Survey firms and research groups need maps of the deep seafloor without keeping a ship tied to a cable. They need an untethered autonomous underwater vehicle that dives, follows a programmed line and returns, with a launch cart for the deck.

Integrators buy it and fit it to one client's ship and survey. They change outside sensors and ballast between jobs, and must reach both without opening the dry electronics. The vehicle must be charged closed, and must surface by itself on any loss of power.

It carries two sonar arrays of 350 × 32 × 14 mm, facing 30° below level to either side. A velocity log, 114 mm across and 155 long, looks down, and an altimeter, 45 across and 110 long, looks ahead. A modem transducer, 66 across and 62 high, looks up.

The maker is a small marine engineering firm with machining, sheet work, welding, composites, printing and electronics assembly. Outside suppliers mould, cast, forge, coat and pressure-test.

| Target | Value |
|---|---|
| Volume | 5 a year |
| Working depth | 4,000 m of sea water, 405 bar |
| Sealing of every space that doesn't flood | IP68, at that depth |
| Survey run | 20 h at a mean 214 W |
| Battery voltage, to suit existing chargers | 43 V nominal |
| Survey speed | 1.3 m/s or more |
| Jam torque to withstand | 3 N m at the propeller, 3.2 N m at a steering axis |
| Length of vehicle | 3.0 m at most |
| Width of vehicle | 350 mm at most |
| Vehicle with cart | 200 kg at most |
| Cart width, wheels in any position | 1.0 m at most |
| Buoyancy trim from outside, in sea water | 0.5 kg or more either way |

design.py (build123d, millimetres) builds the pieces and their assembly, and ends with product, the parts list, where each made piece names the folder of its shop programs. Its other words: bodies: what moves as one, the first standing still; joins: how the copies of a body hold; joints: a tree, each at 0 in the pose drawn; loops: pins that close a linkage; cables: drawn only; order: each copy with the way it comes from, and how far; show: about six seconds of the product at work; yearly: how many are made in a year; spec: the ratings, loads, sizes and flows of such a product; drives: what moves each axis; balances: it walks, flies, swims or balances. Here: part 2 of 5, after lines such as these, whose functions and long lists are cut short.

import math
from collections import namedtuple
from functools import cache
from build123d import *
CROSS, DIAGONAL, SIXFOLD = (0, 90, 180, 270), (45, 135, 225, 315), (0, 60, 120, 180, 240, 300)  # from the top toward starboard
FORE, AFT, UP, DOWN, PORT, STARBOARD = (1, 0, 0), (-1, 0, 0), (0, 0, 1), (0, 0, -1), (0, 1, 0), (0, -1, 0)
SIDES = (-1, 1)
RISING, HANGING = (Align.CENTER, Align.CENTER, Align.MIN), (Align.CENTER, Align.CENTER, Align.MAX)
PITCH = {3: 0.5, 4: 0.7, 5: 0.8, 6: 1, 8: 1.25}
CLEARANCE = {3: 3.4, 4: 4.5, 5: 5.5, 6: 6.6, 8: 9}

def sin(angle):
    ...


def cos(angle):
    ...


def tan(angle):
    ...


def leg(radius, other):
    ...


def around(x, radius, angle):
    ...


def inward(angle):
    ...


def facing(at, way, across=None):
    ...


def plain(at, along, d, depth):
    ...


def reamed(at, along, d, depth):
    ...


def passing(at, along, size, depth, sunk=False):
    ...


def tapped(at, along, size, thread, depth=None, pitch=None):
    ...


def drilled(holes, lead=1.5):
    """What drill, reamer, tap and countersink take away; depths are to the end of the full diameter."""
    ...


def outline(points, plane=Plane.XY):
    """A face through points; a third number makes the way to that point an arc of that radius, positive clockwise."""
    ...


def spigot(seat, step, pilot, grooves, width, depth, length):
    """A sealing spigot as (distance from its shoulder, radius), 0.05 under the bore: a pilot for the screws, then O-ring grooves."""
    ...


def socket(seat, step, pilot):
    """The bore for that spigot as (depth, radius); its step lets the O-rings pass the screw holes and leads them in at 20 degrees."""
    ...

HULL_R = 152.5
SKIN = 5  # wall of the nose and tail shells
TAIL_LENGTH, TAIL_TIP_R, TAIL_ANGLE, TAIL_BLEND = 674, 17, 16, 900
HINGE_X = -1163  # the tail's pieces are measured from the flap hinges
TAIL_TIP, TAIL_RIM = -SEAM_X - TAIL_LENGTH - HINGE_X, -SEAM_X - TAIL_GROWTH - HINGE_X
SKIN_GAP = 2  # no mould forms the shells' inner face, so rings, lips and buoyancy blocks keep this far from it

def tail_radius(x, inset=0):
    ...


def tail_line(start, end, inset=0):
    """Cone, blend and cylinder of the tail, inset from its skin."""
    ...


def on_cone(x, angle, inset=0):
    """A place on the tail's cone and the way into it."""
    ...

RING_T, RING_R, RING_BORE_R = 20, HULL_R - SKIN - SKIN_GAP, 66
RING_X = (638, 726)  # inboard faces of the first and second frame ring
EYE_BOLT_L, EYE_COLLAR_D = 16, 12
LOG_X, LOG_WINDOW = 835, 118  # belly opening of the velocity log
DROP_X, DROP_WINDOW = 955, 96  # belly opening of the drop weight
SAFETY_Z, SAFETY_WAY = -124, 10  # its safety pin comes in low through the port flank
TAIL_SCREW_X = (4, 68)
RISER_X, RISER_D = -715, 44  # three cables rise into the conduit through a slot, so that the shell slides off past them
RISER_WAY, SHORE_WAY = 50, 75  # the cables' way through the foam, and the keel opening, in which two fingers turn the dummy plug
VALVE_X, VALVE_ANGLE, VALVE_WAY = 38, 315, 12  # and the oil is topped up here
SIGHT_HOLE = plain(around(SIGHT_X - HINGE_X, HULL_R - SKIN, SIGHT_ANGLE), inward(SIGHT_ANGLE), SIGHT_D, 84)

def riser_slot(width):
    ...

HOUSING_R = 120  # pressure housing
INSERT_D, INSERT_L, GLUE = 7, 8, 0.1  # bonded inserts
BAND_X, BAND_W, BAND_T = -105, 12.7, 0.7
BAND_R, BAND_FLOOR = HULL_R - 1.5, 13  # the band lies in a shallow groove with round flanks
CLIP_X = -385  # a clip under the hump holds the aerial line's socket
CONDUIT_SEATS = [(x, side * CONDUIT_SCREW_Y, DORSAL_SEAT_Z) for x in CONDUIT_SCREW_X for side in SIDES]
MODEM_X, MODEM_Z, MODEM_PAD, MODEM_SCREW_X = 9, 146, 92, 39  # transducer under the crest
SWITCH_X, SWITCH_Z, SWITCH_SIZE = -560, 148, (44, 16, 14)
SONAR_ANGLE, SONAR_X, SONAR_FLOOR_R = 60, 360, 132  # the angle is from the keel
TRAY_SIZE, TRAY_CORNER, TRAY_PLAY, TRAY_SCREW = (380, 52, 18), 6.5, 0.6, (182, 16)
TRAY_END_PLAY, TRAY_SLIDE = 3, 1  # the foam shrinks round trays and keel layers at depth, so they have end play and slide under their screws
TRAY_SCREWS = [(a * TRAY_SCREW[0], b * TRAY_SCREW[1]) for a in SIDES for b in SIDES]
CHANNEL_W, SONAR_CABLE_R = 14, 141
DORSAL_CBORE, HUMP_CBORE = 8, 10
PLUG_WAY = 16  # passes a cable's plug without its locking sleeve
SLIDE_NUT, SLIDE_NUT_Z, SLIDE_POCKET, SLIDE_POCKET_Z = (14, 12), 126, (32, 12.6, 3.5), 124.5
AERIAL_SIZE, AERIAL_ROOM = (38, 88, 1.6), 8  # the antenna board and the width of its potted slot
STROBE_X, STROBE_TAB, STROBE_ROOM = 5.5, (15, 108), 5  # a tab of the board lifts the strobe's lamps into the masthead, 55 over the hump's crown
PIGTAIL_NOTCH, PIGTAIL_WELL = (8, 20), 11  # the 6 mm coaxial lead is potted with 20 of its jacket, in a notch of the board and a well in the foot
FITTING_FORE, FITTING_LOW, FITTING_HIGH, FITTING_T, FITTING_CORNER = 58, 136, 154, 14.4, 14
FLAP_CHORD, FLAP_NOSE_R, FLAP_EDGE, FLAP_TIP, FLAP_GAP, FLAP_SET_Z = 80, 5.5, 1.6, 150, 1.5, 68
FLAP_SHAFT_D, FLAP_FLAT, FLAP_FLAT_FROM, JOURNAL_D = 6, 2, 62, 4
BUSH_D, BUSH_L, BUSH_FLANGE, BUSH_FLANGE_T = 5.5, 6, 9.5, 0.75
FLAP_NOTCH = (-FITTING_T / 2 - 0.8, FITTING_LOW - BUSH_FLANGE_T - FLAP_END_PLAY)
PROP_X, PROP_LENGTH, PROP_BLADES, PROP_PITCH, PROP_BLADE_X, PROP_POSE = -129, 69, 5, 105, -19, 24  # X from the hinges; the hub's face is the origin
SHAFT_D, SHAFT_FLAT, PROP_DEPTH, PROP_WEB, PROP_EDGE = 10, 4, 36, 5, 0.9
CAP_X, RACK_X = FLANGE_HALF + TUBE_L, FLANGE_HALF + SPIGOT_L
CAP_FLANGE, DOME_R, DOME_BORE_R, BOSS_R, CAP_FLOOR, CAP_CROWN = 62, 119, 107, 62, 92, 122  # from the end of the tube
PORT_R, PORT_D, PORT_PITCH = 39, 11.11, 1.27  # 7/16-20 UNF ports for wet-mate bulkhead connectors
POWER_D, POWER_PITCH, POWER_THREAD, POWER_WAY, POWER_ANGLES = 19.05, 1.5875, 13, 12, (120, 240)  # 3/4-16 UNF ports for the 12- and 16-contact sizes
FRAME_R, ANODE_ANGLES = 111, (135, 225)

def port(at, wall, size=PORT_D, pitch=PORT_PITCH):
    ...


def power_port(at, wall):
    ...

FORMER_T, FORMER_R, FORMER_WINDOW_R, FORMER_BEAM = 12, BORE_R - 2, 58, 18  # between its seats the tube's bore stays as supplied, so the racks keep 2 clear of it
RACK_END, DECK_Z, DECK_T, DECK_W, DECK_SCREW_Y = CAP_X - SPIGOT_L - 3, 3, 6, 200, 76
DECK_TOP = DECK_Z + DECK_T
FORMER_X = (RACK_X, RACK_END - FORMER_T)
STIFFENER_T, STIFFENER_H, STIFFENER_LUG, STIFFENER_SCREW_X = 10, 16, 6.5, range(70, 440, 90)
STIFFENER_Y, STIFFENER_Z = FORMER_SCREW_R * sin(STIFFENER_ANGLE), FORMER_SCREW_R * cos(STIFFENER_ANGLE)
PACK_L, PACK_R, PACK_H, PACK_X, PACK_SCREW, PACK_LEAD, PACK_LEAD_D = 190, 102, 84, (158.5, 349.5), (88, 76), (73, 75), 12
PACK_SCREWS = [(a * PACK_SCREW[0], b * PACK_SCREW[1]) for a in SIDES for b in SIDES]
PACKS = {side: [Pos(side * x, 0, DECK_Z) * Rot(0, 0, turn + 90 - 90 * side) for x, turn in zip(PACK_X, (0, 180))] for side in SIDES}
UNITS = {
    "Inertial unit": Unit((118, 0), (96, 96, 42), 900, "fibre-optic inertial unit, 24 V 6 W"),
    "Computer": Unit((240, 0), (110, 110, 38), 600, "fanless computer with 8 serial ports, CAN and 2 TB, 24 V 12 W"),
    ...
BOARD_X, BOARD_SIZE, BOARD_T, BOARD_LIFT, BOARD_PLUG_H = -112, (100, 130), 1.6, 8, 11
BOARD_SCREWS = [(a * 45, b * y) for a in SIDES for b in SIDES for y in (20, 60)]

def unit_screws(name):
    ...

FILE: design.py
def deck_holes(side):
    """Holes in the fore (1) or aft (-1) deck: for its formers, for its batteries, tapped for its units, and for its stiffeners."""
    formers = [passing((side * (x + FORMER_T / 2), b * DECK_SCREW_Y, DECK_TOP), DOWN, 4, DECK_T + 1) for x in FORMER_X for b in SIDES]
    packs = [passing(tuple((at * Pos(x, y, DECK_T)).position), DOWN, 5, DECK_T + 1, sunk=True) for at in PACKS[side] for x, y in PACK_SCREWS]
    seats = [(4, unit.at[0] + x, unit.at[1] + y) for name, unit in UNITS.items() for x, y in unit_screws(name)] + [(3, BOARD_X + x, y) for x, y in BOARD_SCREWS]
    stiffeners = [passing((side * x, b * STIFFENER_Y, DECK_Z), UP, 4, DECK_T + 1, sunk=True) for x in STIFFENER_SCREW_X for b in SIDES]
    return formers, packs, [tapped((x, y, DECK_TOP), DOWN, size, DECK_T + 0.5, DECK_T + 1) for size, x, y in seats if x * side > 0], stiffeners


def deck_outline(side):
    with BuildSketch() as plan:
        with Locations((side * (RACK_X + RACK_END) / 2, 0)):
            RectangleRounded(RACK_END - RACK_X, DECK_W, 3)
        with Locations(*[tuple((at * Pos(*PACK_LEAD)).position)[:2] for at in PACKS[side]]):
            Circle(PACK_LEAD_D / 2, mode=Mode.SUBTRACT)
    return plan.sketch


def deck(side):
    with BuildPart() as plate:
        extrude(Plane.XY.offset(DECK_Z) * deck_outline(side), DECK_T)
        add(drilled([hole for holes in deck_holes(side) for hole in holes]), mode=Mode.SUBTRACT)
    return plate.part


def make_fore_deck():
    return deck(1)


def make_aft_deck():
    return deck(-1)


def make_power_board():
    with BuildPart() as board:
        with BuildSketch():
            Rectangle(*BOARD_SIZE)
            with Locations(*BOARD_SCREWS):
                Circle(1.6, mode=Mode.SUBTRACT)
        extrude(amount=BOARD_T)
    return board.part


def make_antenna_board():
    with BuildPart() as board:
        with BuildSketch():
            Rectangle(*AERIAL_SIZE[:2], align=(Align.CENTER, Align.MIN))
            with Locations((STROBE_X, 0)):
                Rectangle(*STROBE_TAB, align=(Align.CENTER, Align.MIN))
            Rectangle(*PIGTAIL_NOTCH, align=(Align.CENTER, Align.MIN), mode=Mode.SUBTRACT)
        extrude(amount=AERIAL_SIZE[2])
    return board.part


# ---------------------------------------------------------------- Flooded frames, buoyancy and sensors

HEX, HEX_THREAD, STUD_L, STUD_RELIEF = 14, 18, 12, (2.5, 6.2)
STANDOFF_L, SPACER_L, ROD_L, ROD_HOLE = RING_X[0] - CAP_X - CAP_FLANGE, RING_X[1] - RING_X[0] - RING_T, 258, 16.5
SPACER_R, NOSE_RODS, WASHER_T = 80, (0, 90, 270), 1.6
PAYLOAD_X, PAYLOAD_W, PAYLOAD_Z, PAYLOAD_T, PAYLOAD_SCREW_Y = RING_X[1] + RING_T, 260, 20, 12, 90
PLATE_X, PLATE_T, PLATE_R = PAYLOAD_X + ROD_L, 12, 141
TRIM_AT, TRIM_D, TRIM_L = [(side * 66, -92) for side in SIDES], 55, 90  # fixed ballast, turned to length at the first weighing: with one steel layer in each keel pocket, it lies level and 1 kg light in sea water
NOTCH_W, SONAR_ANGLES = 10, (180 - SONAR_ANGLE, 180 + SONAR_ANGLE)


def pillar(length, ends):
    with BuildPart() as bar:
        with BuildSketch():
            RegularPolygon(HEX / 2, 6, major_radius=False)
        extrude(amount=length)
        add(drilled([tapped((0, 0, z), DOWN if z else UP, 8, HEX_THREAD) for z in ends]), mode=Mode.SUBTRACT)
    return bar.part


STUD = [(-STUD_L, 3), (1 - STUD_L, 4), (-STUD_RELIEF[0], 4), (-STUD_RELIEF[0], STUD_RELIEF[1] / 2), (0, STUD_RELIEF[1] / 2)]


@cache
def make_standoff():
    with BuildPart() as standoff:
        add(pillar(STANDOFF_L, [STANDOFF_L]))
        revolve(outline([(0, -STUD_L), *[(r, z) for z, r in STUD], (0, 0)], Plane.XZ), Axis.Z)
    return standoff.part


@cache
def make_spacer():  # of 316 like its screws, since it stands between acetal parts, out of the anodes' reach
    return pillar(SPACER_L, [0, SPACER_L])


@cache
def make_nose_rod():  # of 316, as the spacers are
    return pillar(ROD_L, [0, ROD_L])


@cache
def make_frame_rod():  # of aluminium: its screw bonds it to the motor bulkhead and its anodes
    return pillar(ROD_L, [0, ROD_L])


SHORE_Z, SHORE_W, SHORE_H, SHORE_REACH, SHORE_SCREW_Y = -81, 36, 22, -RISER_X - RING_X[0] - RING_T, 11
SHORE_BORE = plain((-SHORE_REACH, 0, SHORE_H / 2), DOWN, PLUG_WAY + 0.25, SHORE_H + 1)
SHORE_THREADS = [*(tapped((0, side * SHORE_SCREW_Y, 0), AFT, 5, 17) for side in SIDES), tapped((-SHORE_REACH - SHORE_W / 2, 0, 0), FORE, 5, 11.5, 12)]


def make_shore_bracket():
    with BuildPart() as bracket:
        with BuildSketch(Plane.XY.offset(-SHORE_H / 2)):
            Rectangle(SHORE_REACH, SHORE_W, align=(Align.MAX, Align.CENTER))
            with Locations((-SHORE_REACH, 0)):
                Circle(SHORE_W / 2)
        extrude(amount=SHORE_H)
        add(drilled([SHORE_BORE, *SHORE_THREADS]), mode=Mode.SUBTRACT)
    return bracket.part


RING_SUNK = [passing(around(RING_T, FRAME_R, a), AFT, 8, RING_T + 1, sunk=True) for a in CROSS]
RING_HOLES = [*RING_SUNK, *(passing(around(RING_T, SPACER_R, a), AFT, 8, RING_T + 1) for a in DIAGONAL),
              *(passing((RING_T, side * y, z), AFT, 5, RING_T + 1) for y, z in ((PAYLOAD_SCREW_Y, PAYLOAD_Z + PAYLOAD_T / 2), (SHORE_SCREW_Y, SHORE_Z)) for side in SIDES)]
RING_THREADS = [tapped(around(RING_T / 2, RING_R, a), inward(a), 5, 13) for a in DIAGONAL]
EYE_STUD_D, EYE_STUD_L, EYE_PITCH, EYE_RELIEF = 10, 20, 1, (2, 8.5)
EYE_THREADS = [tapped(around(RING_T / 2, RING_R, a), inward(a), EYE_STUD_D, EYE_STUD_L + 2, pitch=EYE_PITCH) for a in DIAGONAL]


def ring_plate(threads):
    with BuildPart() as ring:
        with BuildSketch(Plane.YZ) as plan:
            Circle(RING_R)
            Circle(RING_BORE_R, mode=Mode.SUBTRACT)
            for a in SONAR_ANGLES:  # notches for the sonar cables
                with Locations(Rot(0, 0, a) * Pos(0, SONAR_CABLE_R + NOTCH_W)):
                    SlotCenterToCenter(2 * NOTCH_W, NOTCH_W, rotation=90, mode=Mode.SUBTRACT)
        extrude(amount=RING_T)
        add(drilled(RING_HOLES + threads), mode=Mode.SUBTRACT)
    return ring.part


@cache
def make_frame_ring():
    return ring_plate(RING_THREADS)


def make_eye_ring():
    return ring_plate(EYE_THREADS)


EYE_COLLAR_L = HULL_R - RING_R
EYE_STUD = [(-EYE_STUD_L, EYE_STUD_D / 2 - 1), (1 - EYE_STUD_L, EYE_STUD_D / 2), (-EYE_RELIEF[0], EYE_STUD_D / 2), (-EYE_RELIEF[0], EYE_RELIEF[1] / 2), (0, EYE_RELIEF[1] / 2)]
EYE_COLLAR = [(0, EYE_COLLAR_D / 2), (EYE_COLLAR_L - 0.3, EYE_COLLAR_D / 2), (EYE_COLLAR_L, EYE_COLLAR_D / 2 - 0.3)]
EYE_THREAD = tapped((0, 0, EYE_COLLAR_L), DOWN, 5, EYE_BOLT_L + 1.5)


@cache
def make_eye_socket():  # it gives the eye bolt's shoulder a steel seat, flush with the skin, and is screwed in by the eye; 500 N across the eye puts 170 MPa on its neck
    with BuildPart() as socket_body:
        revolve(outline([(0, -EYE_STUD_L), *[(r, z) for z, r in EYE_STUD + EYE_COLLAR], (0, EYE_COLLAR_L)], Plane.XZ), Axis.Z)
        add(drilled([EYE_THREAD]), mode=Mode.SUBTRACT)
    return socket_body.part


LOG_D, LOG_L, LOG_SCREW_R, LOG_PLUG = 114, 155, 45, 22
PAYLOAD_SUNK = [*(passing((LOG_X - PAYLOAD_X + LOG_SCREW_R * cos(a), LOG_SCREW_R * sin(a), PAYLOAD_T), DOWN, 5, PAYLOAD_T + 1, sunk=True) for a in DIAGONAL),
                passing((DROP_X - PAYLOAD_X, 0, PAYLOAD_T), DOWN, 8, PAYLOAD_T + 1, sunk=True)]
PAYLOAD_THREADS = [tapped((x, side * PAYLOAD_SCREW_Y, PAYLOAD_T / 2), way, 5, 17) for x, way in ((0, FORE), (ROD_L, AFT)) for side in SIDES]


def make_payload_deck():
    with BuildPart() as plate:
        Box(ROD_L, PAYLOAD_W, PAYLOAD_T, align=(Align.MIN, Align.CENTER, Align.MIN))
        add(drilled(PAYLOAD_SUNK + PAYLOAD_THREADS), mode=Mode.SUBTRACT)
    return plate.part


MOUNT_X, MOUNT_D, MOUNT_BORE, MOUNT_THREAD, MOUNT_PITCH, MOUNT_RELIEF = PLATE_X + PLATE_T, 56, 17, 24, 1.5, (3, 21.7)
NOSE_FOAM_L, MOUNT_HEAD = 284, (20, 76)
MOUNT_SOCKET = 78  # the altimeter stands back from the nose shell, which shortens at depth
ALTIMETER_D, ALTIMETER_L, ALTIMETER_HEAD = 45, 100, (34, 9.5)
MOUNT_L = NOSE_FOAM_L + MOUNT_HEAD[0]
PINGER_AT, PINGER_D, PINGER_L = (75, -40), 32, 100
PLATE_M8 = [passing(at, AFT, 8, PLATE_T + 1, sunk=True) for at in [*(around(PLATE_T, FRAME_R, a) for a in NOSE_RODS), *((PLATE_T, y, z) for y, z in (PINGER_AT, *TRIM_AT))]]
PLATE_M5 = [passing((PLATE_T, side * PAYLOAD_SCREW_Y, PAYLOAD_Z + PAYLOAD_T / 2), AFT, 5, PLATE_T + 1, sunk=True) for side in SIDES]
MOUNT_LOCK = (21, 225)  # radius and angle of the set screw that locks the mount's thread
PLATE_MOUNT = [port((PLATE_T, 0, 0), PLATE_T, MOUNT_THREAD, MOUNT_PITCH), port(around(PLATE_T, *MOUNT_LOCK), PLATE_T, 5, PITCH[5])]


def make_nose_plate():
    with BuildPart() as plate:
        with BuildSketch(Plane.YZ):
            Circle(PLATE_R)
        extrude(amount=PLATE_T)
        add(drilled(PLATE_M8 + PLATE_M5 + PLATE_MOUNT), mode=Mode.SUBTRACT)
    return plate.part


MOUNT_STUD = [(-PLATE_T, MOUNT_THREAD / 2 - 1), (1 - PLATE_T, MOUNT_THREAD / 2), (-MOUNT_RELIEF[0], MOUNT_THREAD / 2), (-MOUNT_RELIEF[0], MOUNT_RELIEF[1] / 2), (0, MOUNT_RELIEF[1] / 2)]
MOUNT_OUTSIDE = [(0, MOUNT_D / 2 - 1), (1, MOUNT_D / 2), (NOSE_FOAM_L, MOUNT_D / 2), (NOSE_FOAM_L, MOUNT_HEAD[1] / 2), (MOUNT_L - 2, MOUNT_HEAD[1] / 2), (MOUNT_L, MOUNT_HEAD[1] / 2 - 2)]
MOUNT_INSIDE = [(MOUNT_L, ALTIMETER_D / 2 + 1.1), (MOUNT_L - 1, ALTIMETER_D / 2 + 0.1), (MOUNT_L - MOUNT_SOCKET, ALTIMETER_D / 2 + 0.1), (MOUNT_L - MOUNT_SOCKET, MOUNT_BORE / 2)]
MOUNT_SET_X = MOUNT_L - MOUNT_HEAD[0] / 2
MOUNT_THREADS = [tapped((MOUNT_SET_X, 0, MOUNT_HEAD[1] / 2), DOWN, 5, 17, 18)]


def make_altimeter_mount():
    with BuildPart() as mount:
        revolve(outline([*MOUNT_STUD, *MOUNT_OUTSIDE, *MOUNT_INSIDE, (-PLATE_T, MOUNT_BORE / 2)]), Axis.X)
        add(drilled(MOUNT_THREADS), mode=Mode.SUBTRACT)
    return mount.part


NOSE_FOAM = [(0, 137), (38, 137), (159, 115.5, 980), (NOSE_FOAM_L, 66, 450)]
NOSE_FOAM_BORE_R = MOUNT_D / 2 + 0.2


def make_nose_foam():
    with BuildPart() as foam:
        revolve(outline([(0, NOSE_FOAM_BORE_R), *NOSE_FOAM, (NOSE_FOAM_L, NOSE_FOAM_BORE_R)]), Axis.X)
    return foam.part


DECK_FOAM_R, DECK_FOAM_L, DECK_FOAM_Z = 141, ROD_L - 10, PAYLOAD_Z + PAYLOAD_T
DECK_FOAM_HOLES = [plain((x, 0, FRAME_R), way, ROD_HOLE, DECK_FOAM_L / 2 + 1) for x, way in ((0, FORE), (DECK_FOAM_L, AFT))]


def make_deck_foam():
    with BuildPart() as foam:
        with BuildSketch(Plane.YZ):
            Circle(DECK_FOAM_R)
            split(bisect_by=Plane.XZ.offset(-DECK_FOAM_Z), keep=Keep.BOTTOM)
            with Locations((0, FRAME_R)):
                Circle(ROD_HOLE / 2, mode=Mode.SUBTRACT)
        extrude(amount=DECK_FOAM_L, dir=FORE)
    return foam.part


# A collar of foam fills the room round each end cap's dome. X is the cap's; a recess clears the ring's screws, and notches the standoffs and anodes
CAP_FOAM_X, CAP_FOAM_R, CAP_FOAM_BORE_R, CAP_FOAM_RECESS, CAP_FOAM_NOTCH = (CAP_FLANGE + 8, CAP_FLANGE + STANDOFF_L - 0.2), HOUSING_R - 1, BOSS_R + 1, (11, 90), 18
CAP_FOAM_DOME = [(CAP_FOAM_X[0], leg(DOME_R + 0.3, CAP_FOAM_X[0])), (leg(DOME_R + 0.3, CAP_FOAM_BORE_R), CAP_FOAM_BORE_R, DOME_R + 0.3), (CAP_FOAM_X[1] - CAP_FOAM_RECESS[0], CAP_FOAM_BORE_R)]


@cache
def make_cap_foam():
    with BuildPart() as foam:
        near, far = CAP_FOAM_X
        revolve(outline([*CAP_FOAM_DOME, (CAP_FOAM_DOME[-1][0], CAP_FOAM_RECESS[1]), (far, CAP_FOAM_RECESS[1]), (far, CAP_FOAM_R), (near, CAP_FOAM_R)]), Axis.X)
        with BuildSketch(Plane.YZ):
            with Locations(*[Rot(0, 0, a) * Pos(0, FRAME_R + CAP_FOAM_NOTCH) for a in CROSS + ANODE_ANGLES]):
                SlotCenterToCenter(2 * CAP_FOAM_NOTCH, CAP_FOAM_NOTCH, rotation=90)
        extrude(amount=far, mode=Mode.SUBTRACT)
    return foam.part


BULKHEAD_X = -RING_X[0] - RING_T - ROD_L - HINGE_X  # the tail drive's front face, from the hinges
TAIL_FOAM_X, TAIL_FOAM_BORE_R = (BULKHEAD_X + 0.2, BULKHEAD_X + ROD_L - 0.2), 68.5
TAIL_FOAM = tail_line(*TAIL_FOAM_X, SKIN + SKIN_GAP)
TAIL_FOAM_HOLES = [plain(around(x, SPACER_R, a), way, ROD_HOLE, ROD_L / 2 + 1) for x, way in zip(TAIL_FOAM_X, (FORE, AFT)) for a in DIAGONAL]


def slide_pockets():
    with BuildSketch(Plane.XY.offset(SLIDE_POCKET_Z)) as pockets:
        with Locations(*[(x - HINGE_X, y) for x, y, z in CONDUIT_SEATS[:2]]):
            RectangleRounded(*SLIDE_POCKET)
    return pockets.sketch


def make_tail_foam():
    with BuildPart() as foam:
        revolve(outline([(TAIL_FOAM_X[0], TAIL_FOAM_BORE_R), *TAIL_FOAM, (TAIL_FOAM_X[1], TAIL_FOAM_BORE_R)]), Axis.X)
        with BuildSketch(Plane.YZ.offset(BULKHEAD_X)):
            with PolarLocations(SPACER_R, 4, 45):
                Circle(ROD_HOLE / 2)
        extrude(amount=ROD_L, mode=Mode.SUBTRACT)
        extrude(riser_slot(RISER_WAY), HULL_R, mode=Mode.SUBTRACT)
        extrude(riser_slot(SHORE_WAY), -HULL_R, mode=Mode.SUBTRACT)
        extrude(slide_pockets(), HULL_R, mode=Mode.SUBTRACT)
        add(drilled([SIGHT_HOLE]), mode=Mode.SUBTRACT)
    return foam.part


# The drop weight hangs only while its magnet is fed, so any loss of power brings the vehicle up. On deck and in every hoist a safety pin runs through guide and weight,
# screwed into the guide's far wall; it is drawn once the vehicle floats with the magnet fed. A thread in the weight's underside takes a handle.
# Its cone is centred by a guide of the same cone, is free of it as soon as it falls, and is led past the window's rim at any pitch up to 45 degrees
MAGNET_D, MAGNET_L, MAGNET_GLAND, DROP_D, DROP_L, DROP_ANGLE, WEIGHT_EDGE = 50, 30, (18, 8, 14), 56, 60, 12, 1.5  # gland: radius, diameter, height
GUIDE_WEB, GUIDE_WALL, GUIDE_CONE_L, GUIDE_LIP, GUIDE_PLAY = 6, 4, 52, 10, 0.5
MAGNET_Z = PAYLOAD_Z - SPACER_L - GUIDE_WEB
DROP_PROFILE = [(0, DROP_D / 2 - 1), (-1, DROP_D / 2 + tan(DROP_ANGLE)), *[(z, DROP_D / 2 + (DROP_L - 4) * tan(DROP_ANGLE) - less) for z, less in ((4 - DROP_L, 0), (1 - DROP_L, 0), (-DROP_L, 1))]]
GUIDE_CONE = [(-MAGNET_L - depth, DROP_D / 2 + GUIDE_PLAY + depth * tan(DROP_ANGLE)) for depth in (GUIDE_CONE_L, 0)]
GUIDE_INSIDE = [*GUIDE_CONE, (0, GUIDE_CONE[1][1]), (0, CLEARANCE[8] / 2)]
GUIDE_OUTSIDE = [*[(z, GUIDE_CONE[1][1] + GUIDE_WALL) for z in (GUIDE_WEB, -MAGNET_L)], *[(GUIDE_CONE[0][0] + z, GUIDE_CONE[0][1] + GUIDE_WALL) for z in (GUIDE_LIP, 0)]]
GUIDE_HOLES = [plain((0, side * MAGNET_GLAND[0], GUIDE_WEB), DOWN, MAGNET_GLAND[1] + 0.5, GUIDE_WEB + 1) for side in SIDES]  # for the gland, and to let the air out
SAFETY_D, SAFETY_L, SAFETY_THREAD, SAFETY_REACH = 6, 150, 20, GUIDE_OUTSIDE[-1][1] + 1  # the pin's tip lies this far past the middle
GUIDE_PIN_HOLES = [plain((0, SAFETY_REACH, SAFETY_Z - MAGNET_Z), STARBOARD, CLEARANCE[SAFETY_D], 11), tapped((0, -SAFETY_REACH, SAFETY_Z - MAGNET_Z), PORT, SAFETY_D, 10, 10.5)]
DROP_PIN_HOLE = plain((0, SAFETY_REACH - 6, SAFETY_Z - MAGNET_Z + MAGNET_L), STARBOARD, SAFETY_D + 1, 2 * SAFETY_REACH - 11)  # the pin passes it freely while the magnet holds
DROP_THREAD = tapped((0, 0, -DROP_L), UP, 6, 9)
TRIM_THREAD = tapped((0, 0, 0), UP, 8, HEX_THREAD)


def make_drop_weight():
    with BuildPart() as weight:
        revolve(outline([(0, 0), *[(r, z) for z, r in DROP_PROFILE], (0, -DROP_L)], Plane.XZ), Axis.Z)
        add(drilled([DROP_PIN_HOLE, DROP_THREAD]), mode=Mode.SUBTRACT)
    return weight.part


def make_drop_guide():
    with BuildPart() as guide:
        revolve(outline([(r, z) for z, r in [*GUIDE_OUTSIDE, *GUIDE_INSIDE, (GUIDE_WEB, CLEARANCE[8] / 2)]], Plane.XZ), Axis.Z)
        add(drilled(GUIDE_HOLES + GUIDE_PIN_HOLES), mode=Mode.SUBTRACT)
    return guide.part


@cache
def make_trim_weight():
    with BuildPart() as weight:
        Cylinder(TRIM_D / 2, TRIM_L, align=RISING)
        chamfer(weight.edges().filter_by(GeomType.CIRCLE), WEIGHT_EDGE)
        add(drilled([TRIM_THREAD]), mode=Mode.SUBTRACT)
    return weight.part


ARRAY_SIZE, ARRAY_CORNER, TRAY_SEAT = (350, 32, 14), 4.5, 12
ARRAY_POCKET = (ARRAY_SIZE[0] + 1, ARRAY_SIZE[1] + 2 * GLUE)  # takes the moulded array's scatter in length
TRAY_SLOT = 8  # open to the face, since the array's cable has its plug moulded on


def tray_slots(width):
    with BuildSketch(Plane.XY.offset(TRAY_SEAT)) as slots:
        with Locations(*TRAY_SCREWS):
            SlotCenterToCenter(2 * TRAY_SLIDE, width)
    return slots.sketch


@cache
def make_sonar_tray():
    with BuildPart() as tray:
        with BuildSketch():
            RectangleRounded(*TRAY_SIZE[:2], TRAY_CORNER)
        extrude(amount=TRAY_SIZE[2])
        with BuildSketch(Plane.XY.offset(TRAY_SIZE[2])):
            RectangleRounded(*ARRAY_POCKET, ARRAY_CORNER)
            Rectangle(TRAY_SIZE[0], TRAY_SLOT, align=(Align.MIN, Align.CENTER))
        extrude(amount=-ARRAY_SIZE[2], mode=Mode.SUBTRACT)
        extrude(tray_slots(DORSAL_CBORE), TRAY_SIZE[2], mode=Mode.SUBTRACT)
        extrude(tray_slots(CLEARANCE[4]), -TRAY_SEAT, mode=Mode.SUBTRACT)
    return tray.part


@cache
def make_sonar_array():
    with BuildPart() as array:
        with BuildSketch():
            RectangleRounded(*ARRAY_SIZE[:2], ARRAY_CORNER)
        extrude(amount=ARRAY_SIZE[2])
    return array.part


def make_velocity_log():
    with BuildPart() as log:
        Cylinder(LOG_D / 2, LOG_L, align=HANGING)
        chamfer(log.edges().sort_by(Axis.Z)[0], 3)
        for a in DIAGONAL:  # four beams, 25 degrees from the vertical
            with Locations(Rot(0, 0, a) * Pos(29, 0, 9 - LOG_L) * Rot(0, -25, 0)):
                Cylinder(19, 30, align=HANGING, mode=Mode.SUBTRACT)
        with Locations(Plane((2 - LOG_D / 2, 0, -PAYLOAD_Z - PORT_R), z_dir=AFT)):
            Cylinder(9, LOG_PLUG + 2, align=RISING)
        with PolarLocations(LOG_SCREW_R, 4, 45):
            Cylinder(2.5, 12, align=HANGING, mode=Mode.SUBTRACT)
    return log.part


def turned(*steps):
    """A bought round body along Z, from steps of (diameter, from, to); a negative diameter is a bore."""
    with BuildPart() as body:
        for d, low, high in steps:
            with Locations((0, 0, low)):
                Cylinder(abs(d) / 2, high - low, align=RISING, mode=Mode.ADD if d > 0 else Mode.SUBTRACT)
    return body.part


def hexagon(across, low, high):
    return extrude(Plane.XY.offset(low) * Face(Wire.make_polygon([(across / 2 / cos(30) * cos(a), across / 2 / cos(30) * sin(a)) for a in SIXFOLD])), high - low, mode=Mode.PRIVATE)


def fitting(across, high, *steps):
    """A bought screw-in body: a hexagon on Z = 0 and round steps."""
    with BuildPart() as body:
        add([hexagon(across, 0, high), turned(*steps)])
    return body.part


def make_altimeter():
    return turned((ALTIMETER_D, 0, ALTIMETER_L), (ALTIMETER_HEAD[0], 0, ALTIMETER_L + ALTIMETER_HEAD[1]), (16, -LOG_PLUG, 0))


def make_pinger():
    return turned((PINGER_D, -PINGER_L, 0), (-8, -16, 0))


def make_drop_magnet():
    with BuildPart() as magnet:
        add(turned((MAGNET_D, -MAGNET_L, 0), (8, 0, GUIDE_WEB + STUD_L)))
        with Locations((0, -MAGNET_GLAND[0])):
            Cylinder(MAGNET_GLAND[1] / 2, MAGNET_GLAND[2], align=RISING)
    return magnet.part


MODEM_D, MODEM_H, MODEM_FLANGE, RISER_Y, RISER_Z = 66, 62, 4, 14, 160


def make_transducer():
    with BuildPart() as transducer:
        Cylinder(MODEM_D / 2, MODEM_H, align=RISING)
        fillet(transducer.edges().sort_by(Axis.Z)[-1], 12)
        Cylinder(MODEM_PAD / 2 - 1, MODEM_FLANGE, align=RISING)
        with Locations(Plane((0, -RISER_Y, RISER_Z - MODEM_Z), z_dir=AFT)):
            Cylinder(4.5, MODEM_SCREW_X, align=RISING)
        with Locations(*[(side * MODEM_SCREW_X, 0) for side in SIDES]):
            Cylinder(CLEARANCE[4] / 2, MODEM_FLANGE, align=RISING, mode=Mode.SUBTRACT)
    return transducer.part


def make_magnetic_switch():
    with BuildPart() as switch:
        with BuildSketch():
            SlotOverall(*SWITCH_SIZE[:2])
        extrude(amount=SWITCH_SIZE[2] + 2)
    return switch.part


# No two cables on an end cap or on the motor bulkhead fit each other's sockets, but for the two sonar arrays, which are alike
STEM_L, PLUG_L, SLEEVE_D, SLEEVE_THREAD = 33, 62, 16, (12, 22)


@cache
def make_connector():
    return fitting(19, 8, (PORT_D, -STEM_L, 0), (SLEEVE_D, 0, SLEEVE_THREAD[1]))


@cache
def make_plug():
    return turned((22, SLEEVE_THREAD[0], 40), (15, 40, 52), (10, 52, PLUG_L), (-SLEEVE_D, 0, SLEEVE_THREAD[1]))


POWER_PLUG_L, POWER_SLEEVE_D, SERVO_SLEEVE_D = 76, 24, 20


@cache
def make_power_connector(sleeve):
    return fitting(25.4, 8, (POWER_D, -POWER_THREAD, 0), (POWER_WAY - 1, -STEM_L, 0), (sleeve, 0, SLEEVE_THREAD[1]))


@cache
def make_power_plug(sleeve):
    return turned((sleeve + 11, SLEEVE_THREAD[0], 48), (22, 48, 62), (14, 62, POWER_PLUG_L), (-sleeve, 0, SLEEVE_THREAD[1]))


# The aerial line is parted under the hump, and the mast's own lead lies there in a loop, so that the hump lifts 300 and is unplugged
CLIP_BORE, CLIP_W, CLIP_T, CLIP_Y, CLIP_TAIL = 22, 12, 1.4, 19, 6
AERIAL_SOCKET_L, AERIAL_SOCKET_BODY = 44, 34
AERIAL_JOINT = (CLIP_X + AERIAL_SOCKET_BODY / 2, CLIP_Y, HULL_R + CLIP_T + CLIP_BORE / 2)


def make_aerial_socket():
    return turned((10, -AERIAL_SOCKET_L, 0), (CLIP_BORE, -AERIAL_SOCKET_BODY, 0), (SLEEVE_D, 0, SLEEVE_THREAD[1]))


def make_cable_clip():
    with BuildPart() as clip:
        with BuildSketch(Plane.YZ):
            with Locations((-CLIP_TAIL, 0)):
                Rectangle(CLIP_TAIL + CLIP_Y, 2 * CLIP_T, align=Align.MIN)
            with Locations((CLIP_Y, CLIP_T + CLIP_BORE / 2)):
                Circle(CLIP_T + CLIP_BORE / 2)
                Circle(CLIP_BORE / 2, mode=Mode.SUBTRACT)
        extrude(amount=CLIP_W / 2, both=True)
        Cylinder(CLEARANCE[4] / 2, 2 * CLIP_T, align=RISING, mode=Mode.SUBTRACT)
    return clip.part


SHORE_SOCKET_L, SHORE_NOSE = 32, 24  # above and below its collar


def make_shore_socket():
    return fitting(19, 8, (10, -SHORE_SOCKET_L, 0), (PLUG_WAY, -SHORE_H - 2, 0), (SLEEVE_D, 0, SHORE_NOSE + SLEEVE_THREAD[1] - SLEEVE_THREAD[0]))

def make_dummy_plug():
    return turned((22, 0, 28), (-SLEEVE_D, 0, SLEEVE_THREAD[1] - SLEEVE_THREAD[0]))


def make_depth_sensor():
    return fitting(22, 10, (PORT_D, -STEM_L, 0), (21, 0, 45), (-3, 35, 45))


def make_vacuum_port():
    return fitting(17, 8, (PORT_D, -STEM_L, 0), (15, 0, 16))


def make_relief_valve():  # it passes 20 l/s at 5 bar, where a venting pack gives 5; its knob is pulled before a cap's screws come out
    return fitting(19, 8, (PORT_D, -STEM_L, 0), (18, 0, 20), (5, 20, 26), (14, 26, 30), (-6, -STEM_L, 4))


@cache
def make_anode(length):
    return fitting(14, 6, (8, -STUD_L, 0), (14, 0, length))


# The band's T-bolt pulls through a spring of 54 N/mm, set from 53 to 42 long: 590 N on deck, and 390 N at depth, where the girth is 3.8 less. It lies under the hump
BUCKLE_Z, BUCKLE_TURN, BUCKLE_EYE, BUCKLE_Y, BUCKLE_BOLT = BAND_R + 9, 10, 12, 15, (6, 80)
BAND_SPRING_D, BAND_SPRING_WIRE, BAND_SPRING_Y = 18, 3.5, (23, 65)
BUCKLE = facing((0, 0, BUCKLE_Z), PORT)


def make_band():
    with BuildPart() as band:
        with BuildSketch(Plane.YZ):
            Circle(BAND_R + BAND_T)
            with Locations(*[(side * BUCKLE_Y, BUCKLE_Z - BUCKLE_EYE / 4) for side in SIDES]):
                SlotCenterToCenter(BUCKLE_EYE / 2, BUCKLE_EYE, rotation=90)
            Circle(BAND_R, mode=Mode.SUBTRACT)
        extrude(amount=BAND_W / 2, both=True)
        with Locations(BUCKLE):
            add(turned((BUCKLE_BOLT[0], -BUCKLE_Y, BUCKLE_BOLT[1]), (BAND_SPRING_D, BAND_SPRING_Y[0] - 3, BAND_SPRING_Y[0])))
    return band.part


def make_band_spring():
    return turned((BAND_SPRING_D, *BAND_SPRING_Y), (2 * BAND_SPRING_WIRE - BAND_SPRING_D, *BAND_SPRING_Y))


def make_band_nut():
    with BuildPart() as nut:
        add([hexagon(10, 0, 8), turned((BAND_SPRING_D, 0, WASHER_T))])
        Hole(BUCKLE_BOLT[0] / 2)
    return nut.part


@cache
def make_eye_bolt(d, length):  # the short ones are for tag lines; the vehicle is lifted in slings round its middle body
    with BuildPart() as eye:
        add(turned((d, -length, 0), (2.2 * d, 0, 0.6 * d)))
        with Locations(Location((0, 0, 2.3 * d), (90, 0, 0))):
            Torus(1.6 * d, 0.4 * d)
    return eye.part


# ---------------------------------------------------------------- Tail drive in its oil-filled housing; X from the flap hinges

OIL_SEAT_R, OIL_STEP, OIL_PILOT, OIL_SPIGOT_L, OIL_GROOVE, OIL_GROOVE_W, OIL_GROOVE_DEEP, OIL_CORD = 63, 1, 12, 22, 16, 3.15, 2, 2.5
OIL_SPIGOT = spigot(OIL_SEAT_R, OIL_STEP, OIL_PILOT, [OIL_GROOVE], OIL_GROOVE_W, OIL_GROOVE_DEEP, OIL_SPIGOT_L)
BARREL_R, BARREL_BORE_R, BARREL_SCREW, BULKHEAD_T, BULKHEAD_R = 68, 62, 6.5, 10, 92
BARREL_X = (76, BULKHEAD_X - BULKHEAD_T)
BARREL_MOUTH = [*socket(OIL_SEAT_R, OIL_STEP, OIL_PILOT), (OIL_SPIGOT_L + 1, OIL_SEAT_R), (OIL_SPIGOT_L + 3, BARREL_BORE_R)]
BARREL_HOLES = [passing(around(x, BARREL_R, a), inward(a), 4, 6, sunk=True) for x, angles in ((BARREL_X[0] + BARREL_SCREW, CROSS), (BARREL_X[1] - BARREL_SCREW, DIAGONAL)) for a in angles]
BARREL_THREADS = [tapped(around(hole.at[0], OIL_SEAT_R + OIL_STEP, a), inward(a), 4, 7.5) for hole, a in zip(BARREL_HOLES, CROSS + DIAGONAL)]


CONE_FOAM_L, CONE_FOAM_ANGLES, FOAM_WASHER_T = 62, (90, 270), 1
CONE_FOAM_X = (BARREL_X[1] - CONE_FOAM_L, BARREL_X[1])  # two screws hold it against the bulkhead's flange
CONE_FOAM, CONE_FOAM_BORE_R = [(x, tail_radius(x, SKIN + SKIN_GAP)) for x in CONE_FOAM_X], BARREL_R + 0.2
CONE_FOAM_HOLES = [*(passing(around(x, SPACER_R, a), way, 5, CONE_FOAM_L / 2 + 1) for x, way in zip(CONE_FOAM_X, (FORE, AFT)) for a in CONE_FOAM_ANGLES),
                   *(plain(around(CONE_FOAM_X[1], SPACER_R, a), AFT, 14, 9) for a in DIAGONAL)]  # room for the heads of the drive's screws


def make_cone_foam():
    with BuildPart() as foam:
        revolve(outline([(CONE_FOAM_X[0], CONE_FOAM_BORE_R), *CONE_FOAM, (CONE_FOAM_X[1], CONE_FOAM_BORE_R)]), Axis.X)
        add(drilled(CONE_FOAM_HOLES), mode=Mode.SUBTRACT)
    return foam.part


CONE_INSET = SKIN + 1.5  # the tail shell hangs on its eight pins, clear of cone and barrel


def cone_x(radius):
    return TAIL_TIP + (radius - TAIL_TIP_R + CONE_INSET / cos(TAIL_ANGLE)) / tan(TAIL_ANGLE)


BARREL_TAPER = [(BARREL_X[0], tail_radius(BARREL_X[0], CONE_INSET)), (cone_x(BARREL_R), BARREL_R)]


def make_barrel():
    with BuildPart() as barrel:
        aft, fore = BARREL_X
        revolve(outline([*BARREL_TAPER, (fore, BARREL_R), *[(fore - depth, r) for depth, r in BARREL_MOUTH], *[(aft + depth, r) for depth, r in reversed(BARREL_MOUTH)]]), Axis.X)
        add(drilled(BARREL_HOLES), mode=Mode.SUBTRACT)
    return barrel.part


Bearing = namedtuple("Bearing", "bore outside width inner outer")  # inner, outer: where its two rings face each other
BEARINGS = {"688": Bearing(8, 16, 5, 10.6, 11.04), "6900": Bearing(10, 22, 6, 13.8, 14.4), "6000": Bearing(10, 26, 8, 15.1, 15.7)}
SHAFT_SEAL, STUB_SEAL = (10, 22, 7), (10, 18, 4)
TIGHT = 0.01  # a pressed bearing ring: N7 in a bore, m5 on a shaft; a ring that slides has as much play
CONE_END, CONE_NOSE_R, CONE_FACE = PROP_X + 1, 14, BARREL_X[0] + OIL_SPIGOT_L
TAIL_BEARING_X, PASSAGE_R, WELL_R, WELL_X, MOUTH_R, MOUTH_X = CONE_END + 8, 8, 26, (-14, 24), 50, 72
STUB_BEARING_Z, STUB_SEAL_Z, NECK_WAY = (27, 32), 37.4, 13
CORE_SCREW_R, FILL_D, VALVE_L = 55, 10, 12  # fill ports are M10 x 1
CONE_OUTSIDE = [(CONE_END, CONE_NOSE_R - 0.5), (CONE_END + 0.5, CONE_NOSE_R), (cone_x(CONE_NOSE_R), CONE_NOSE_R), BARREL_TAPER[0]]
CONE_SPIGOT = [(BARREL_X[0] + at, r) for at, r in OIL_SPIGOT]
CONE_WELL = [(CONE_FACE, MOUTH_R + 0.5), (CONE_FACE - 0.5, MOUTH_R), (MOUTH_X, MOUTH_R), (WELL_X[1], WELL_R), (WELL_X[0], WELL_R), (WELL_X[0], PASSAGE_R)]
TAIL_SEAT_R = (BEARINGS["6900"].outside - TIGHT) / 2
CONE_SEAT = [(CONE_END, TAIL_SEAT_R + 0.3), (CONE_END + 0.8, TAIL_SEAT_R), *[(TAIL_BEARING_X + BEARINGS["6900"].width, r) for r in (TAIL_SEAT_R, PASSAGE_R)]]
CONE_PINS = [tapped(*on_cone(x, a, CONE_INSET), 5, 9.5) for x in TAIL_SCREW_X for a in DIAGONAL]
VALVE_PORT = tapped(*on_cone(VALVE_X, VALVE_ANGLE, CONE_INSET), FILL_D, VALVE_L + 2, 26, 1)
CONE_THREADS = [*BARREL_THREADS[:4], *(tapped(around(CONE_FACE, CORE_SCREW_R, a), AFT, 4, 10) for a in DIAGONAL), *CONE_PINS, VALVE_PORT]
SPOT_FACE = (STUB_SEAL[1] + 4, 42.3)  # it squares the mouth of each seal's seat, which the cone would cut aslant
CONE_POCKETS = [SPOT_FACE, (STUB_SEAL[1], STUB_SEAL_Z), (BEARINGS["688"].outside - TIGHT, STUB_BEARING_Z[0]), (NECK_WAY, WELL_R - 4)]  # diameter and floor, for each flap
CONE_LEAD_INS = [(d, mouth, deep) for (_, mouth), (d, _), deep in zip(CONE_POCKETS, CONE_POCKETS[1:], (0.8, 0.5))]  # at 30 degrees, for the seal and the bearings


def make_end_cone():
    with BuildPart() as cone:
        revolve(outline([*CONE_OUTSIDE, *CONE_SPIGOT, *CONE_WELL, *reversed(CONE_SEAT)]), Axis.X)
        for d, floor in CONE_POCKETS:
            with Locations(*[Rot(a, 0, 0) * Pos(0, 0, floor) for a in CROSS]):
                Cylinder(d / 2, BARREL_R - floor, align=RISING, mode=Mode.SUBTRACT)
        for d, mouth, deep in CONE_LEAD_INS:
            with Locations(*[Rot(a, 0, 0) * Pos(0, 0, mouth) for a in CROSS]):
                Cone(d / 2, d / 2 + deep * tan(30), deep, align=HANGING, mode=Mode.SUBTRACT)
        add(drilled(CONE_THREADS), mode=Mode.SUBTRACT)
    return cone.part


STATOR_D, STATOR_BORE, STACK_L, WINDING_L, STATOR_RIM, ROTOR_BORE, AIR_GAP, SLOTS, POLES = 70, 51, 18, 5, 2, 40, 0.6, 18, 20
STATOR_X, POT_X, POT_R, SHIELD_SCREW_R, PHASE_D, PHASE_L = 217, 189, 42.5, 38.75, 1.8, 15
MOTOR_BEARING_X, WAVE_HIGH = (183, 224), 1.4
OIL_PORT_R, FILL_ANGLES, OIL_CONNECTOR_ANGLES, OIL_ANODE_ANGLES = 50, (0, 180), (90, 270), (30, 330)
BULKHEAD_AFT = BARREL_X[1] - OIL_SPIGOT_L
BULKHEAD_OUTSIDE = [(BULKHEAD_X - 0.5, BULKHEAD_R), (BARREL_X[1], BULKHEAD_R), *[(BARREL_X[1] - at, r) for at, r in OIL_SPIGOT], (BULKHEAD_AFT, POT_R), (POT_X, POT_R)]
BULKHEAD_POT = [(POT_X, STATOR_D / 2 + 0.5), (POT_X + 0.5, STATOR_D / 2 + 0.03), (STATOR_X, STATOR_D / 2 + 0.03), (STATOR_X, STATOR_D / 2 - 1), (MOTOR_BEARING_X[1], STATOR_D / 2 - 1),
                (MOTOR_BEARING_X[1], 13.5), (MOTOR_BEARING_X[1] + 0.5, 13), (MOTOR_BEARING_X[1] + 8, 13), (MOTOR_BEARING_X[1] + 8, 10), (MOTOR_BEARING_X[1] + 12, 10)]
BULKHEAD_SCREWS = [passing(around(BARREL_X[1], SPACER_R, a), FORE, 8, BULKHEAD_T + 1) for a in DIAGONAL]
OIL_PORTS = [*(hole for a in OIL_CONNECTOR_ANGLES for hole in power_port(around(BULKHEAD_X, OIL_PORT_R, a), BULKHEAD_X - BULKHEAD_AFT)),
             *(tapped(around(BULKHEAD_X, OIL_PORT_R, a), AFT, FILL_D, 11, BULKHEAD_X - BULKHEAD_AFT + 1, 1) for a in FILL_ANGLES),
             port((BULKHEAD_X, 0, 0), BULKHEAD_X - BULKHEAD_POT[-1][0], FILL_D, 1)]
BULKHEAD_HOLES = [*BULKHEAD_SCREWS, *OIL_PORTS, *BARREL_THREADS[4:], *(tapped(around(BULKHEAD_X, OIL_PORT_R, a), AFT, 8, 14) for a in OIL_ANODE_ANGLES),
                  *(tapped(around(POT_X, SHIELD_SCREW_R, a), FORE, 3, 7) for a in DIAGONAL), *(port(around(BULKHEAD_X, SPACER_R, a), BULKHEAD_T, 5, PITCH[5]) for a in CONE_FOAM_ANGLES)]


def make_motor_bulkhead():
    with BuildPart() as bulkhead:
        revolve(outline([(BULKHEAD_X, 0), (BULKHEAD_X, BULKHEAD_R - 0.5), *BULKHEAD_OUTSIDE, *BULKHEAD_POT, (BULKHEAD_POT[-1][0], 0)]), Axis.X)
        add(drilled(BULKHEAD_HOLES), mode=Mode.SUBTRACT)
    return bulkhead.part


SHIELD_X, SHIELD_PILOT, LEAD_R, LEAD_SLOT, LEAD_ARC = 179, 2, 29.9, 6, 50
SHIELD_OUTSIDE = [(SHIELD_X, POT_R), (POT_X, POT_R), (POT_X, STATOR_D / 2), (POT_X + SHIELD_PILOT - 0.5, STATOR_D / 2), (POT_X + SHIELD_PILOT, STATOR_D / 2 - 0.5)]
SHIELD_INSIDE = [(POT_X + SHIELD_PILOT, 13.5), (POT_X + SHIELD_PILOT - 0.5, 13.01), (MOTOR_BEARING_X[0] - WAVE_HIGH, 13.01), (MOTOR_BEARING_X[0] - WAVE_HIGH, 10), (SHIELD_X, 10)]
SHIELD_HOLES = [passing(around(SHIELD_X, SHIELD_SCREW_R, a), FORE, 3, POT_X - SHIELD_X + 1) for a in DIAGONAL]


def lead_slots():
    with BuildSketch(Plane.YZ.offset(SHIELD_X)) as slots:  # the motor's leads and the oil pass here
        for start in (-LEAD_ARC / 2, 180 - LEAD_ARC / 2):
            SlotArc(Edge.make_circle(LEAD_R, start_angle=start, end_angle=start + LEAD_ARC), LEAD_SLOT)
    return slots.sketch


def make_shield():
    with BuildPart() as shield:
        revolve(outline(SHIELD_OUTSIDE + SHIELD_INSIDE), Axis.X)
        extrude(lead_slots(), POT_X + SHIELD_PILOT - SHIELD_X, dir=FORE, mode=Mode.SUBTRACT)
        add(drilled(SHIELD_HOLES), mode=Mode.SUBTRACT)
    return shield.part


SHAFT_BODY_D, SHAFT_X, CROSS_PIN_X, CROSS_PIN_D, CROSS_PIN_L = 12, (PROP_X - PROP_DEPTH, MOTOR_BEARING_X[1] + 10.5), 194, 3, 14
SHAFT_SHOULDERS = (TAIL_BEARING_X + BEARINGS["6900"].width + 2, MOTOR_BEARING_X[0])  # going astern, the shaft slides 1.1 aft in the tail bearing
SHAFT_FLAT_END, SHAFT_THREAD = PROP_X + 1, tapped((SHAFT_X[0], 0, 0), FORE, 5, 13)
CROSS_PIN_HOLE = [plain((CROSS_PIN_X, 0, 7.5), DOWN, CROSS_PIN_D, 16)]
SHAFT_ENDS = [[(end, r - 0.8), (end + way * 2.2, r), (shoulder, r), (shoulder, SHAFT_BODY_D / 2)]
              for end, shoulder, way, r in zip(SHAFT_X, SHAFT_SHOULDERS, (1, -1), ((SHAFT_D - TIGHT) / 2, (SHAFT_D + TIGHT) / 2))]


def make_propeller_shaft():
    with BuildPart() as shaft:
        revolve(outline([(SHAFT_X[0], 0), *SHAFT_ENDS[0], *reversed(SHAFT_ENDS[1]), (SHAFT_X[1], 0)]), Axis.X)
        with Locations((SHAFT_FLAT_END, 0, SHAFT_FLAT)):
            Box(PROP_DEPTH + 2, SHAFT_D, 2, align=(Align.MAX, Align.CENTER, Align.MIN), mode=Mode.SUBTRACT)
        add(drilled([SHAFT_THREAD, *CROSS_PIN_HOLE]), mode=Mode.SUBTRACT)
    return shaft.part


HUB_X, HUB_NECK_R, HUB_BORE, ROTOR_X = (MOTOR_BEARING_X[0] + 8, MOTOR_BEARING_X[1]), 7.5, 10.03, (STATOR_X - STACK_L - 2, STATOR_X + 2)
HUB_PROFILE = [(HUB_X[0], HUB_NECK_R), (ROTOR_X[0], HUB_NECK_R), (ROTOR_X[0], ROTOR_BORE / 2 - 0.5), (ROTOR_X[0] + 0.5, ROTOR_BORE / 2 - 0.02), (ROTOR_X[1], ROTOR_BORE / 2 - 0.02),
               (ROTOR_X[1], ROTOR_BORE / 2 + 2), (ROTOR_X[1] + 2, ROTOR_BORE / 2 + 2), (ROTOR_X[1] + 2, HUB_NECK_R), (HUB_X[1], HUB_NECK_R)]


def make_cross_pin():
    with BuildPart() as pin:
        Cylinder(CROSS_PIN_D / 2, CROSS_PIN_L)
        chamfer(pin.edges().filter_by(GeomType.CIRCLE), 0.6, 0.3)
        Hole(CROSS_PIN_D / 2 - 0.6)
        Box(0.36, CROSS_PIN_D, CROSS_PIN_L, align=(Align.CENTER, Align.MAX, Align.CENTER), mode=Mode.SUBTRACT)
    return pin.part


def make_rotor_hub():
    with BuildPart() as hub:
        revolve(outline([(HUB_X[0], HUB_BORE / 2), *HUB_PROFILE, (HUB_X[1], HUB_BORE / 2)]), Axis.X)
        add(drilled(CROSS_PIN_HOLE), mode=Mode.SUBTRACT)
    return hub.part


def make_stator():
    with BuildPart() as stack:
        add(turned((STATOR_D, 0, STACK_L), (-STATOR_BORE, 0, STACK_L)))
        with PolarLocations(STATOR_BORE / 2, SLOTS):
            Box(2.4, 1.2, STACK_L, align=RISING, mode=Mode.SUBTRACT)
    return stack.part


def make_windings():
    with BuildPart() as windings:
        for low in (-WINDING_L, STACK_L):
            add(turned((STATOR_D - 2 * STATOR_RIM, low, low + WINDING_L), (-STATOR_BORE - 2.6, low, low + WINDING_L)))
        ends = windings.edges().filter_by(GeomType.CIRCLE).group_by(Axis.Z)
        chamfer(ends[0] + ends[-1], 1.5)
        with Locations((0, 0, -WINDING_L), (0, 0, STACK_L + WINDING_L)), PolarLocations(LEAD_R, SLOTS):
            Box(8, 1, 7.5, mode=Mode.SUBTRACT)
    return windings.part


def make_motor_leads():
    top = STACK_L + WINDING_L
    with BuildPart() as leads:
        add(turned((2 * LEAD_R + 4, top, top + 1.2), (-STATOR_BORE - 0.8, top, top + 1.2)))
        split(bisect_by=Plane.YZ)
        with PolarLocations(STATOR_BORE / 2 + 0.65, 3, -240 / POLES, 720 / POLES), Locations((0, 0, STACK_L + 0.2)):  # Hall sensors
            Box(1, 2.8, WINDING_L + 0.6, align=RISING)
        with Locations((LEAD_R, 0, top)), GridLocations(0, 1.4, 1, 5):
            Box(1.2, 1.2, 2.5, align=RISING)
        with PolarLocations(LEAD_R, 3, 180 - 180 / SLOTS, 3 * 360 / SLOTS), Locations((0, 0, top)):  # phases
            Cylinder(PHASE_D / 2, PHASE_L, align=RISING)
    return leads.part


def make_rotor():
    with BuildPart() as rotor:
        add(turned((STATOR_BORE - 2 * AIR_GAP, -2, STACK_L + 2), (-ROTOR_BORE, -2, STACK_L + 2)))
        with PolarLocations(STATOR_BORE / 2 - AIR_GAP, POLES), Locations((0, 0, -2)):
            Box(5.4, 0.5, STACK_L + 4, align=RISING, mode=Mode.SUBTRACT)
    return rotor.part


def make_compensator():
    return fitting(19, 8, (FILL_D, -9, 0), (16, 0, 8), (56, 8, 110), (-4, -9, 8), (-12, 104, 110), (6, 104, 155))


def make_fill_valve():
    with BuildPart() as valve:
        add(turned((FILL_D, -VALVE_L, 0)))
        add(hexagon(5, -4, 0), mode=Mode.SUBTRACT)
    return valve.part


@cache
def make_fill_plug():
    with BuildPart() as plug:
        add(turned((FILL_D, -8, 0), (14, 0, 3)))
        add(hexagon(5, -2, 3), mode=Mode.SUBTRACT)
    return plug.part


PLUG_SEAL_T, PLUG_SEAL_WEB, PLUG_SEAL_LIP = 1.5, 12.6, 0.22  # a bonded seal: its lip stands proud of its steel ring


@cache
def make_plug_seal_ring():
    return turned((16, 0, PLUG_SEAL_T), (-PLUG_SEAL_WEB, 0, PLUG_SEAL_T))


@cache
def make_plug_seal_lip():
    half = [(5.35, 0.45), (5.6, -PLUG_SEAL_LIP), (5.8, -PLUG_SEAL_LIP), (PLUG_SEAL_WEB / 2, 0)]
    with BuildPart() as lip:
        revolve(outline([*half, *[(r, PLUG_SEAL_T - z) for r, z in reversed(half)]], Plane.XZ), Axis.Z)
    return lip.part


# Each flap's linkage: Z outward along its hinge; tiller and servo horn are equal arms toward +Y, joined by a pushrod
ARM, ARM_Z, ARM_END_R, PUSHROD_T, PUSHROD_W, PIN_D, PIN_PLAY, SERVO_X = 14, (10.5, 14), 4, 2.5, 8, 4, 0.25, 130
TILLER_HUB, TILLER_NECK, TILLER_BORE, TILLER_SET_Z = (15, 21), 10.4, 8.2, 17.5
STUB_D, STUB_HEAD, SOCKET_HEX, SOCKET_DEEP = 8, (STUB_BEARING_Z[1] + 5, 44.5), 5, 8  # the flap shaft keeps 5 in its socket with all its end play taken
# A square carries the torque from tiller to stub, with 55 MPa on its flats from a stalled servo; the set screw only takes up its play
STUB_SQUARE, STUB_CORNERS, SQUARE_TOP = 6, 7.6, TILLER_HUB[1]
TILLER_SQUARE, TILLER_CORNER, TILLER_FLOOR = STUB_SQUARE + 0.03, 0.5, SQUARE_TOP - 0.5
SEAL_LEAD = 2.2  # the seal goes on last, over a lead-in of 20 degrees
TILLER_THREADS = [tapped((0, ARM, ARM_Z[1]), DOWN, 3, 4, 4.5), tapped((TILLER_HUB[0] / 2, 0, TILLER_SET_Z), AFT, 4, 5, 5.5)]
STUB_JOURNAL = [(ARM_Z[0], STUB_CORNERS / 2 - 1.1), (ARM_Z[0] + 1.1, STUB_CORNERS / 2), (SQUARE_TOP, STUB_CORNERS / 2), (SQUARE_TOP + 1, STUB_D / 2), (STUB_HEAD[0], STUB_D / 2)]
STUB_TRACK = [(STUB_HEAD[0], STUB_SEAL[0] / 2), (STUB_HEAD[1] - SEAL_LEAD, STUB_SEAL[0] / 2), (STUB_HEAD[1], STUB_SEAL[0] / 2 - SEAL_LEAD * tan(20))]
STUB_PILOT = plain((0, 0, STUB_HEAD[1]), DOWN, SOCKET_HEX, SOCKET_DEEP + 1.5)


def arm_plan(hub_d):
    with BuildSketch() as plan:
        lean = math.degrees(math.asin((hub_d / 2 - ARM_END_R) / ARM))
        Circle(hub_d / 2)
        with Locations((0, ARM)):
            Circle(ARM_END_R)
        Polygon(*[(side * r * cos(lean), y + r * sin(lean)) for side, r, y in ((1, hub_d / 2, 0), (1, ARM_END_R, ARM), (-1, ARM_END_R, ARM), (-1, hub_d / 2, 0))], align=None)
    return plan.sketch


@cache
def make_tiller():
    with BuildPart() as tiller:
        extrude(Plane.XY.offset(ARM_Z[0]) * arm_plan(TILLER_HUB[0]), ARM_Z[1] - ARM_Z[0])
        add(turned((TILLER_HUB[0], ARM_Z[0], TILLER_HUB[1]), (TILLER_NECK, ARM_Z[0], STUB_BEARING_Z[0]), (-TILLER_BORE, TILLER_FLOOR, STUB_BEARING_Z[0])))
        with BuildSketch(Plane.XY.offset(ARM_Z[0])):
            RectangleRounded(TILLER_SQUARE, TILLER_SQUARE, TILLER_CORNER)
        extrude(amount=TILLER_FLOOR - ARM_Z[0], mode=Mode.SUBTRACT)
        add(drilled(TILLER_THREADS, lead=0.5), mode=Mode.SUBTRACT)
    return tiller.part


@cache
def make_stub():
    with BuildPart() as stub:
        revolve(outline([(0, ARM_Z[0]), *[(r, z) for z, r in STUB_JOURNAL + STUB_TRACK], (0, STUB_HEAD[1])], Plane.XZ), Axis.Z)
        with BuildSketch(Plane.XY.offset(ARM_Z[0])):
            Circle(STUB_D)
            Rectangle(STUB_SQUARE, STUB_SQUARE, mode=Mode.SUBTRACT)
        extrude(amount=SQUARE_TOP - ARM_Z[0], mode=Mode.SUBTRACT)
        add([hexagon(SOCKET_HEX, STUB_HEAD[1] - SOCKET_DEEP, STUB_HEAD[1]), *drilled([STUB_PILOT])], mode=Mode.SUBTRACT)
    return stub.part


FLAP_SHAFT_Z, JOURNAL_PLAY = (STUB_HEAD[1] - SOCKET_DEEP + 0.5, FITTING_LOW + BUSH_L - 1), 0.05
HEX_PLAY = 0.01  # each hexagon is stoned to a push fit in its own stub; with the linkage, the flap has 0.5 degrees of play each way
JOURNAL = [(FLAP_NOTCH[1], FLAP_SHAFT_D / 2), (FLAP_NOTCH[1], (JOURNAL_D - JOURNAL_PLAY) / 2), (FLAP_SHAFT_Z[1] - 0.5, (JOURNAL_D - JOURNAL_PLAY) / 2), (FLAP_SHAFT_Z[1], JOURNAL_D / 2 - 0.5)]


@cache
def make_flap_shaft():  # of cold-drawn bar, 400 MPa: a stalled servo puts 235 MPa on its hexagon
    with BuildPart() as shaft:
        revolve(outline([(0, STUB_HEAD[1]), (FLAP_SHAFT_D / 2, STUB_HEAD[1]), *[(r, z) for z, r in JOURNAL], (0, FLAP_SHAFT_Z[1])], Plane.XZ), Axis.Z)
        add(hexagon(SOCKET_HEX - HEX_PLAY, FLAP_SHAFT_Z[0], STUB_HEAD[1]))
        with Locations((0, FLAP_FLAT, FLAP_FLAT_FROM - 1)):
            Box(FLAP_SHAFT_D, 2, FLAP_TIP, align=(Align.CENTER, Align.MIN, Align.MIN), mode=Mode.SUBTRACT)
    return shaft.part


PUSHROD_HOLES = [reamed((x, 0, PUSHROD_T), DOWN, PIN_D, PUSHROD_T + 1) for x in (0, SERVO_X)]


def pushrod_outline():
    with BuildSketch() as plan:
        with Locations((SERVO_X / 2, 0)):
            SlotCenterToCenter(SERVO_X, PUSHROD_W)
    return plan.sketch


@cache
def make_pushrod():
    with BuildPart() as rod:
        extrude(pushrod_outline(), PUSHROD_T)
        add(drilled(PUSHROD_HOLES), mode=Mode.SUBTRACT)
    return rod.part


@cache
def make_linkage_pin():
    with BuildPart() as pin:
        shoulder = PUSHROD_T + 2 * PIN_PLAY
        add(turned((3, -3, 0), (PIN_D - 0.04, 0, shoulder), (6, shoulder, shoulder + 2)))
        add(hexagon(2, shoulder + 0.5, shoulder + 2), mode=Mode.SUBTRACT)
    return pin.part


SERVO_SIZE, SERVO_EARS, SERVO_EAR_T, SERVO_UP, SERVO_DOWN, SERVO_MID, SERVO_COLLAR = (40.4, 20), 54.5, 2.5, 10, 26.7, -10.1, 1.6  # standard servo; its output is the origin
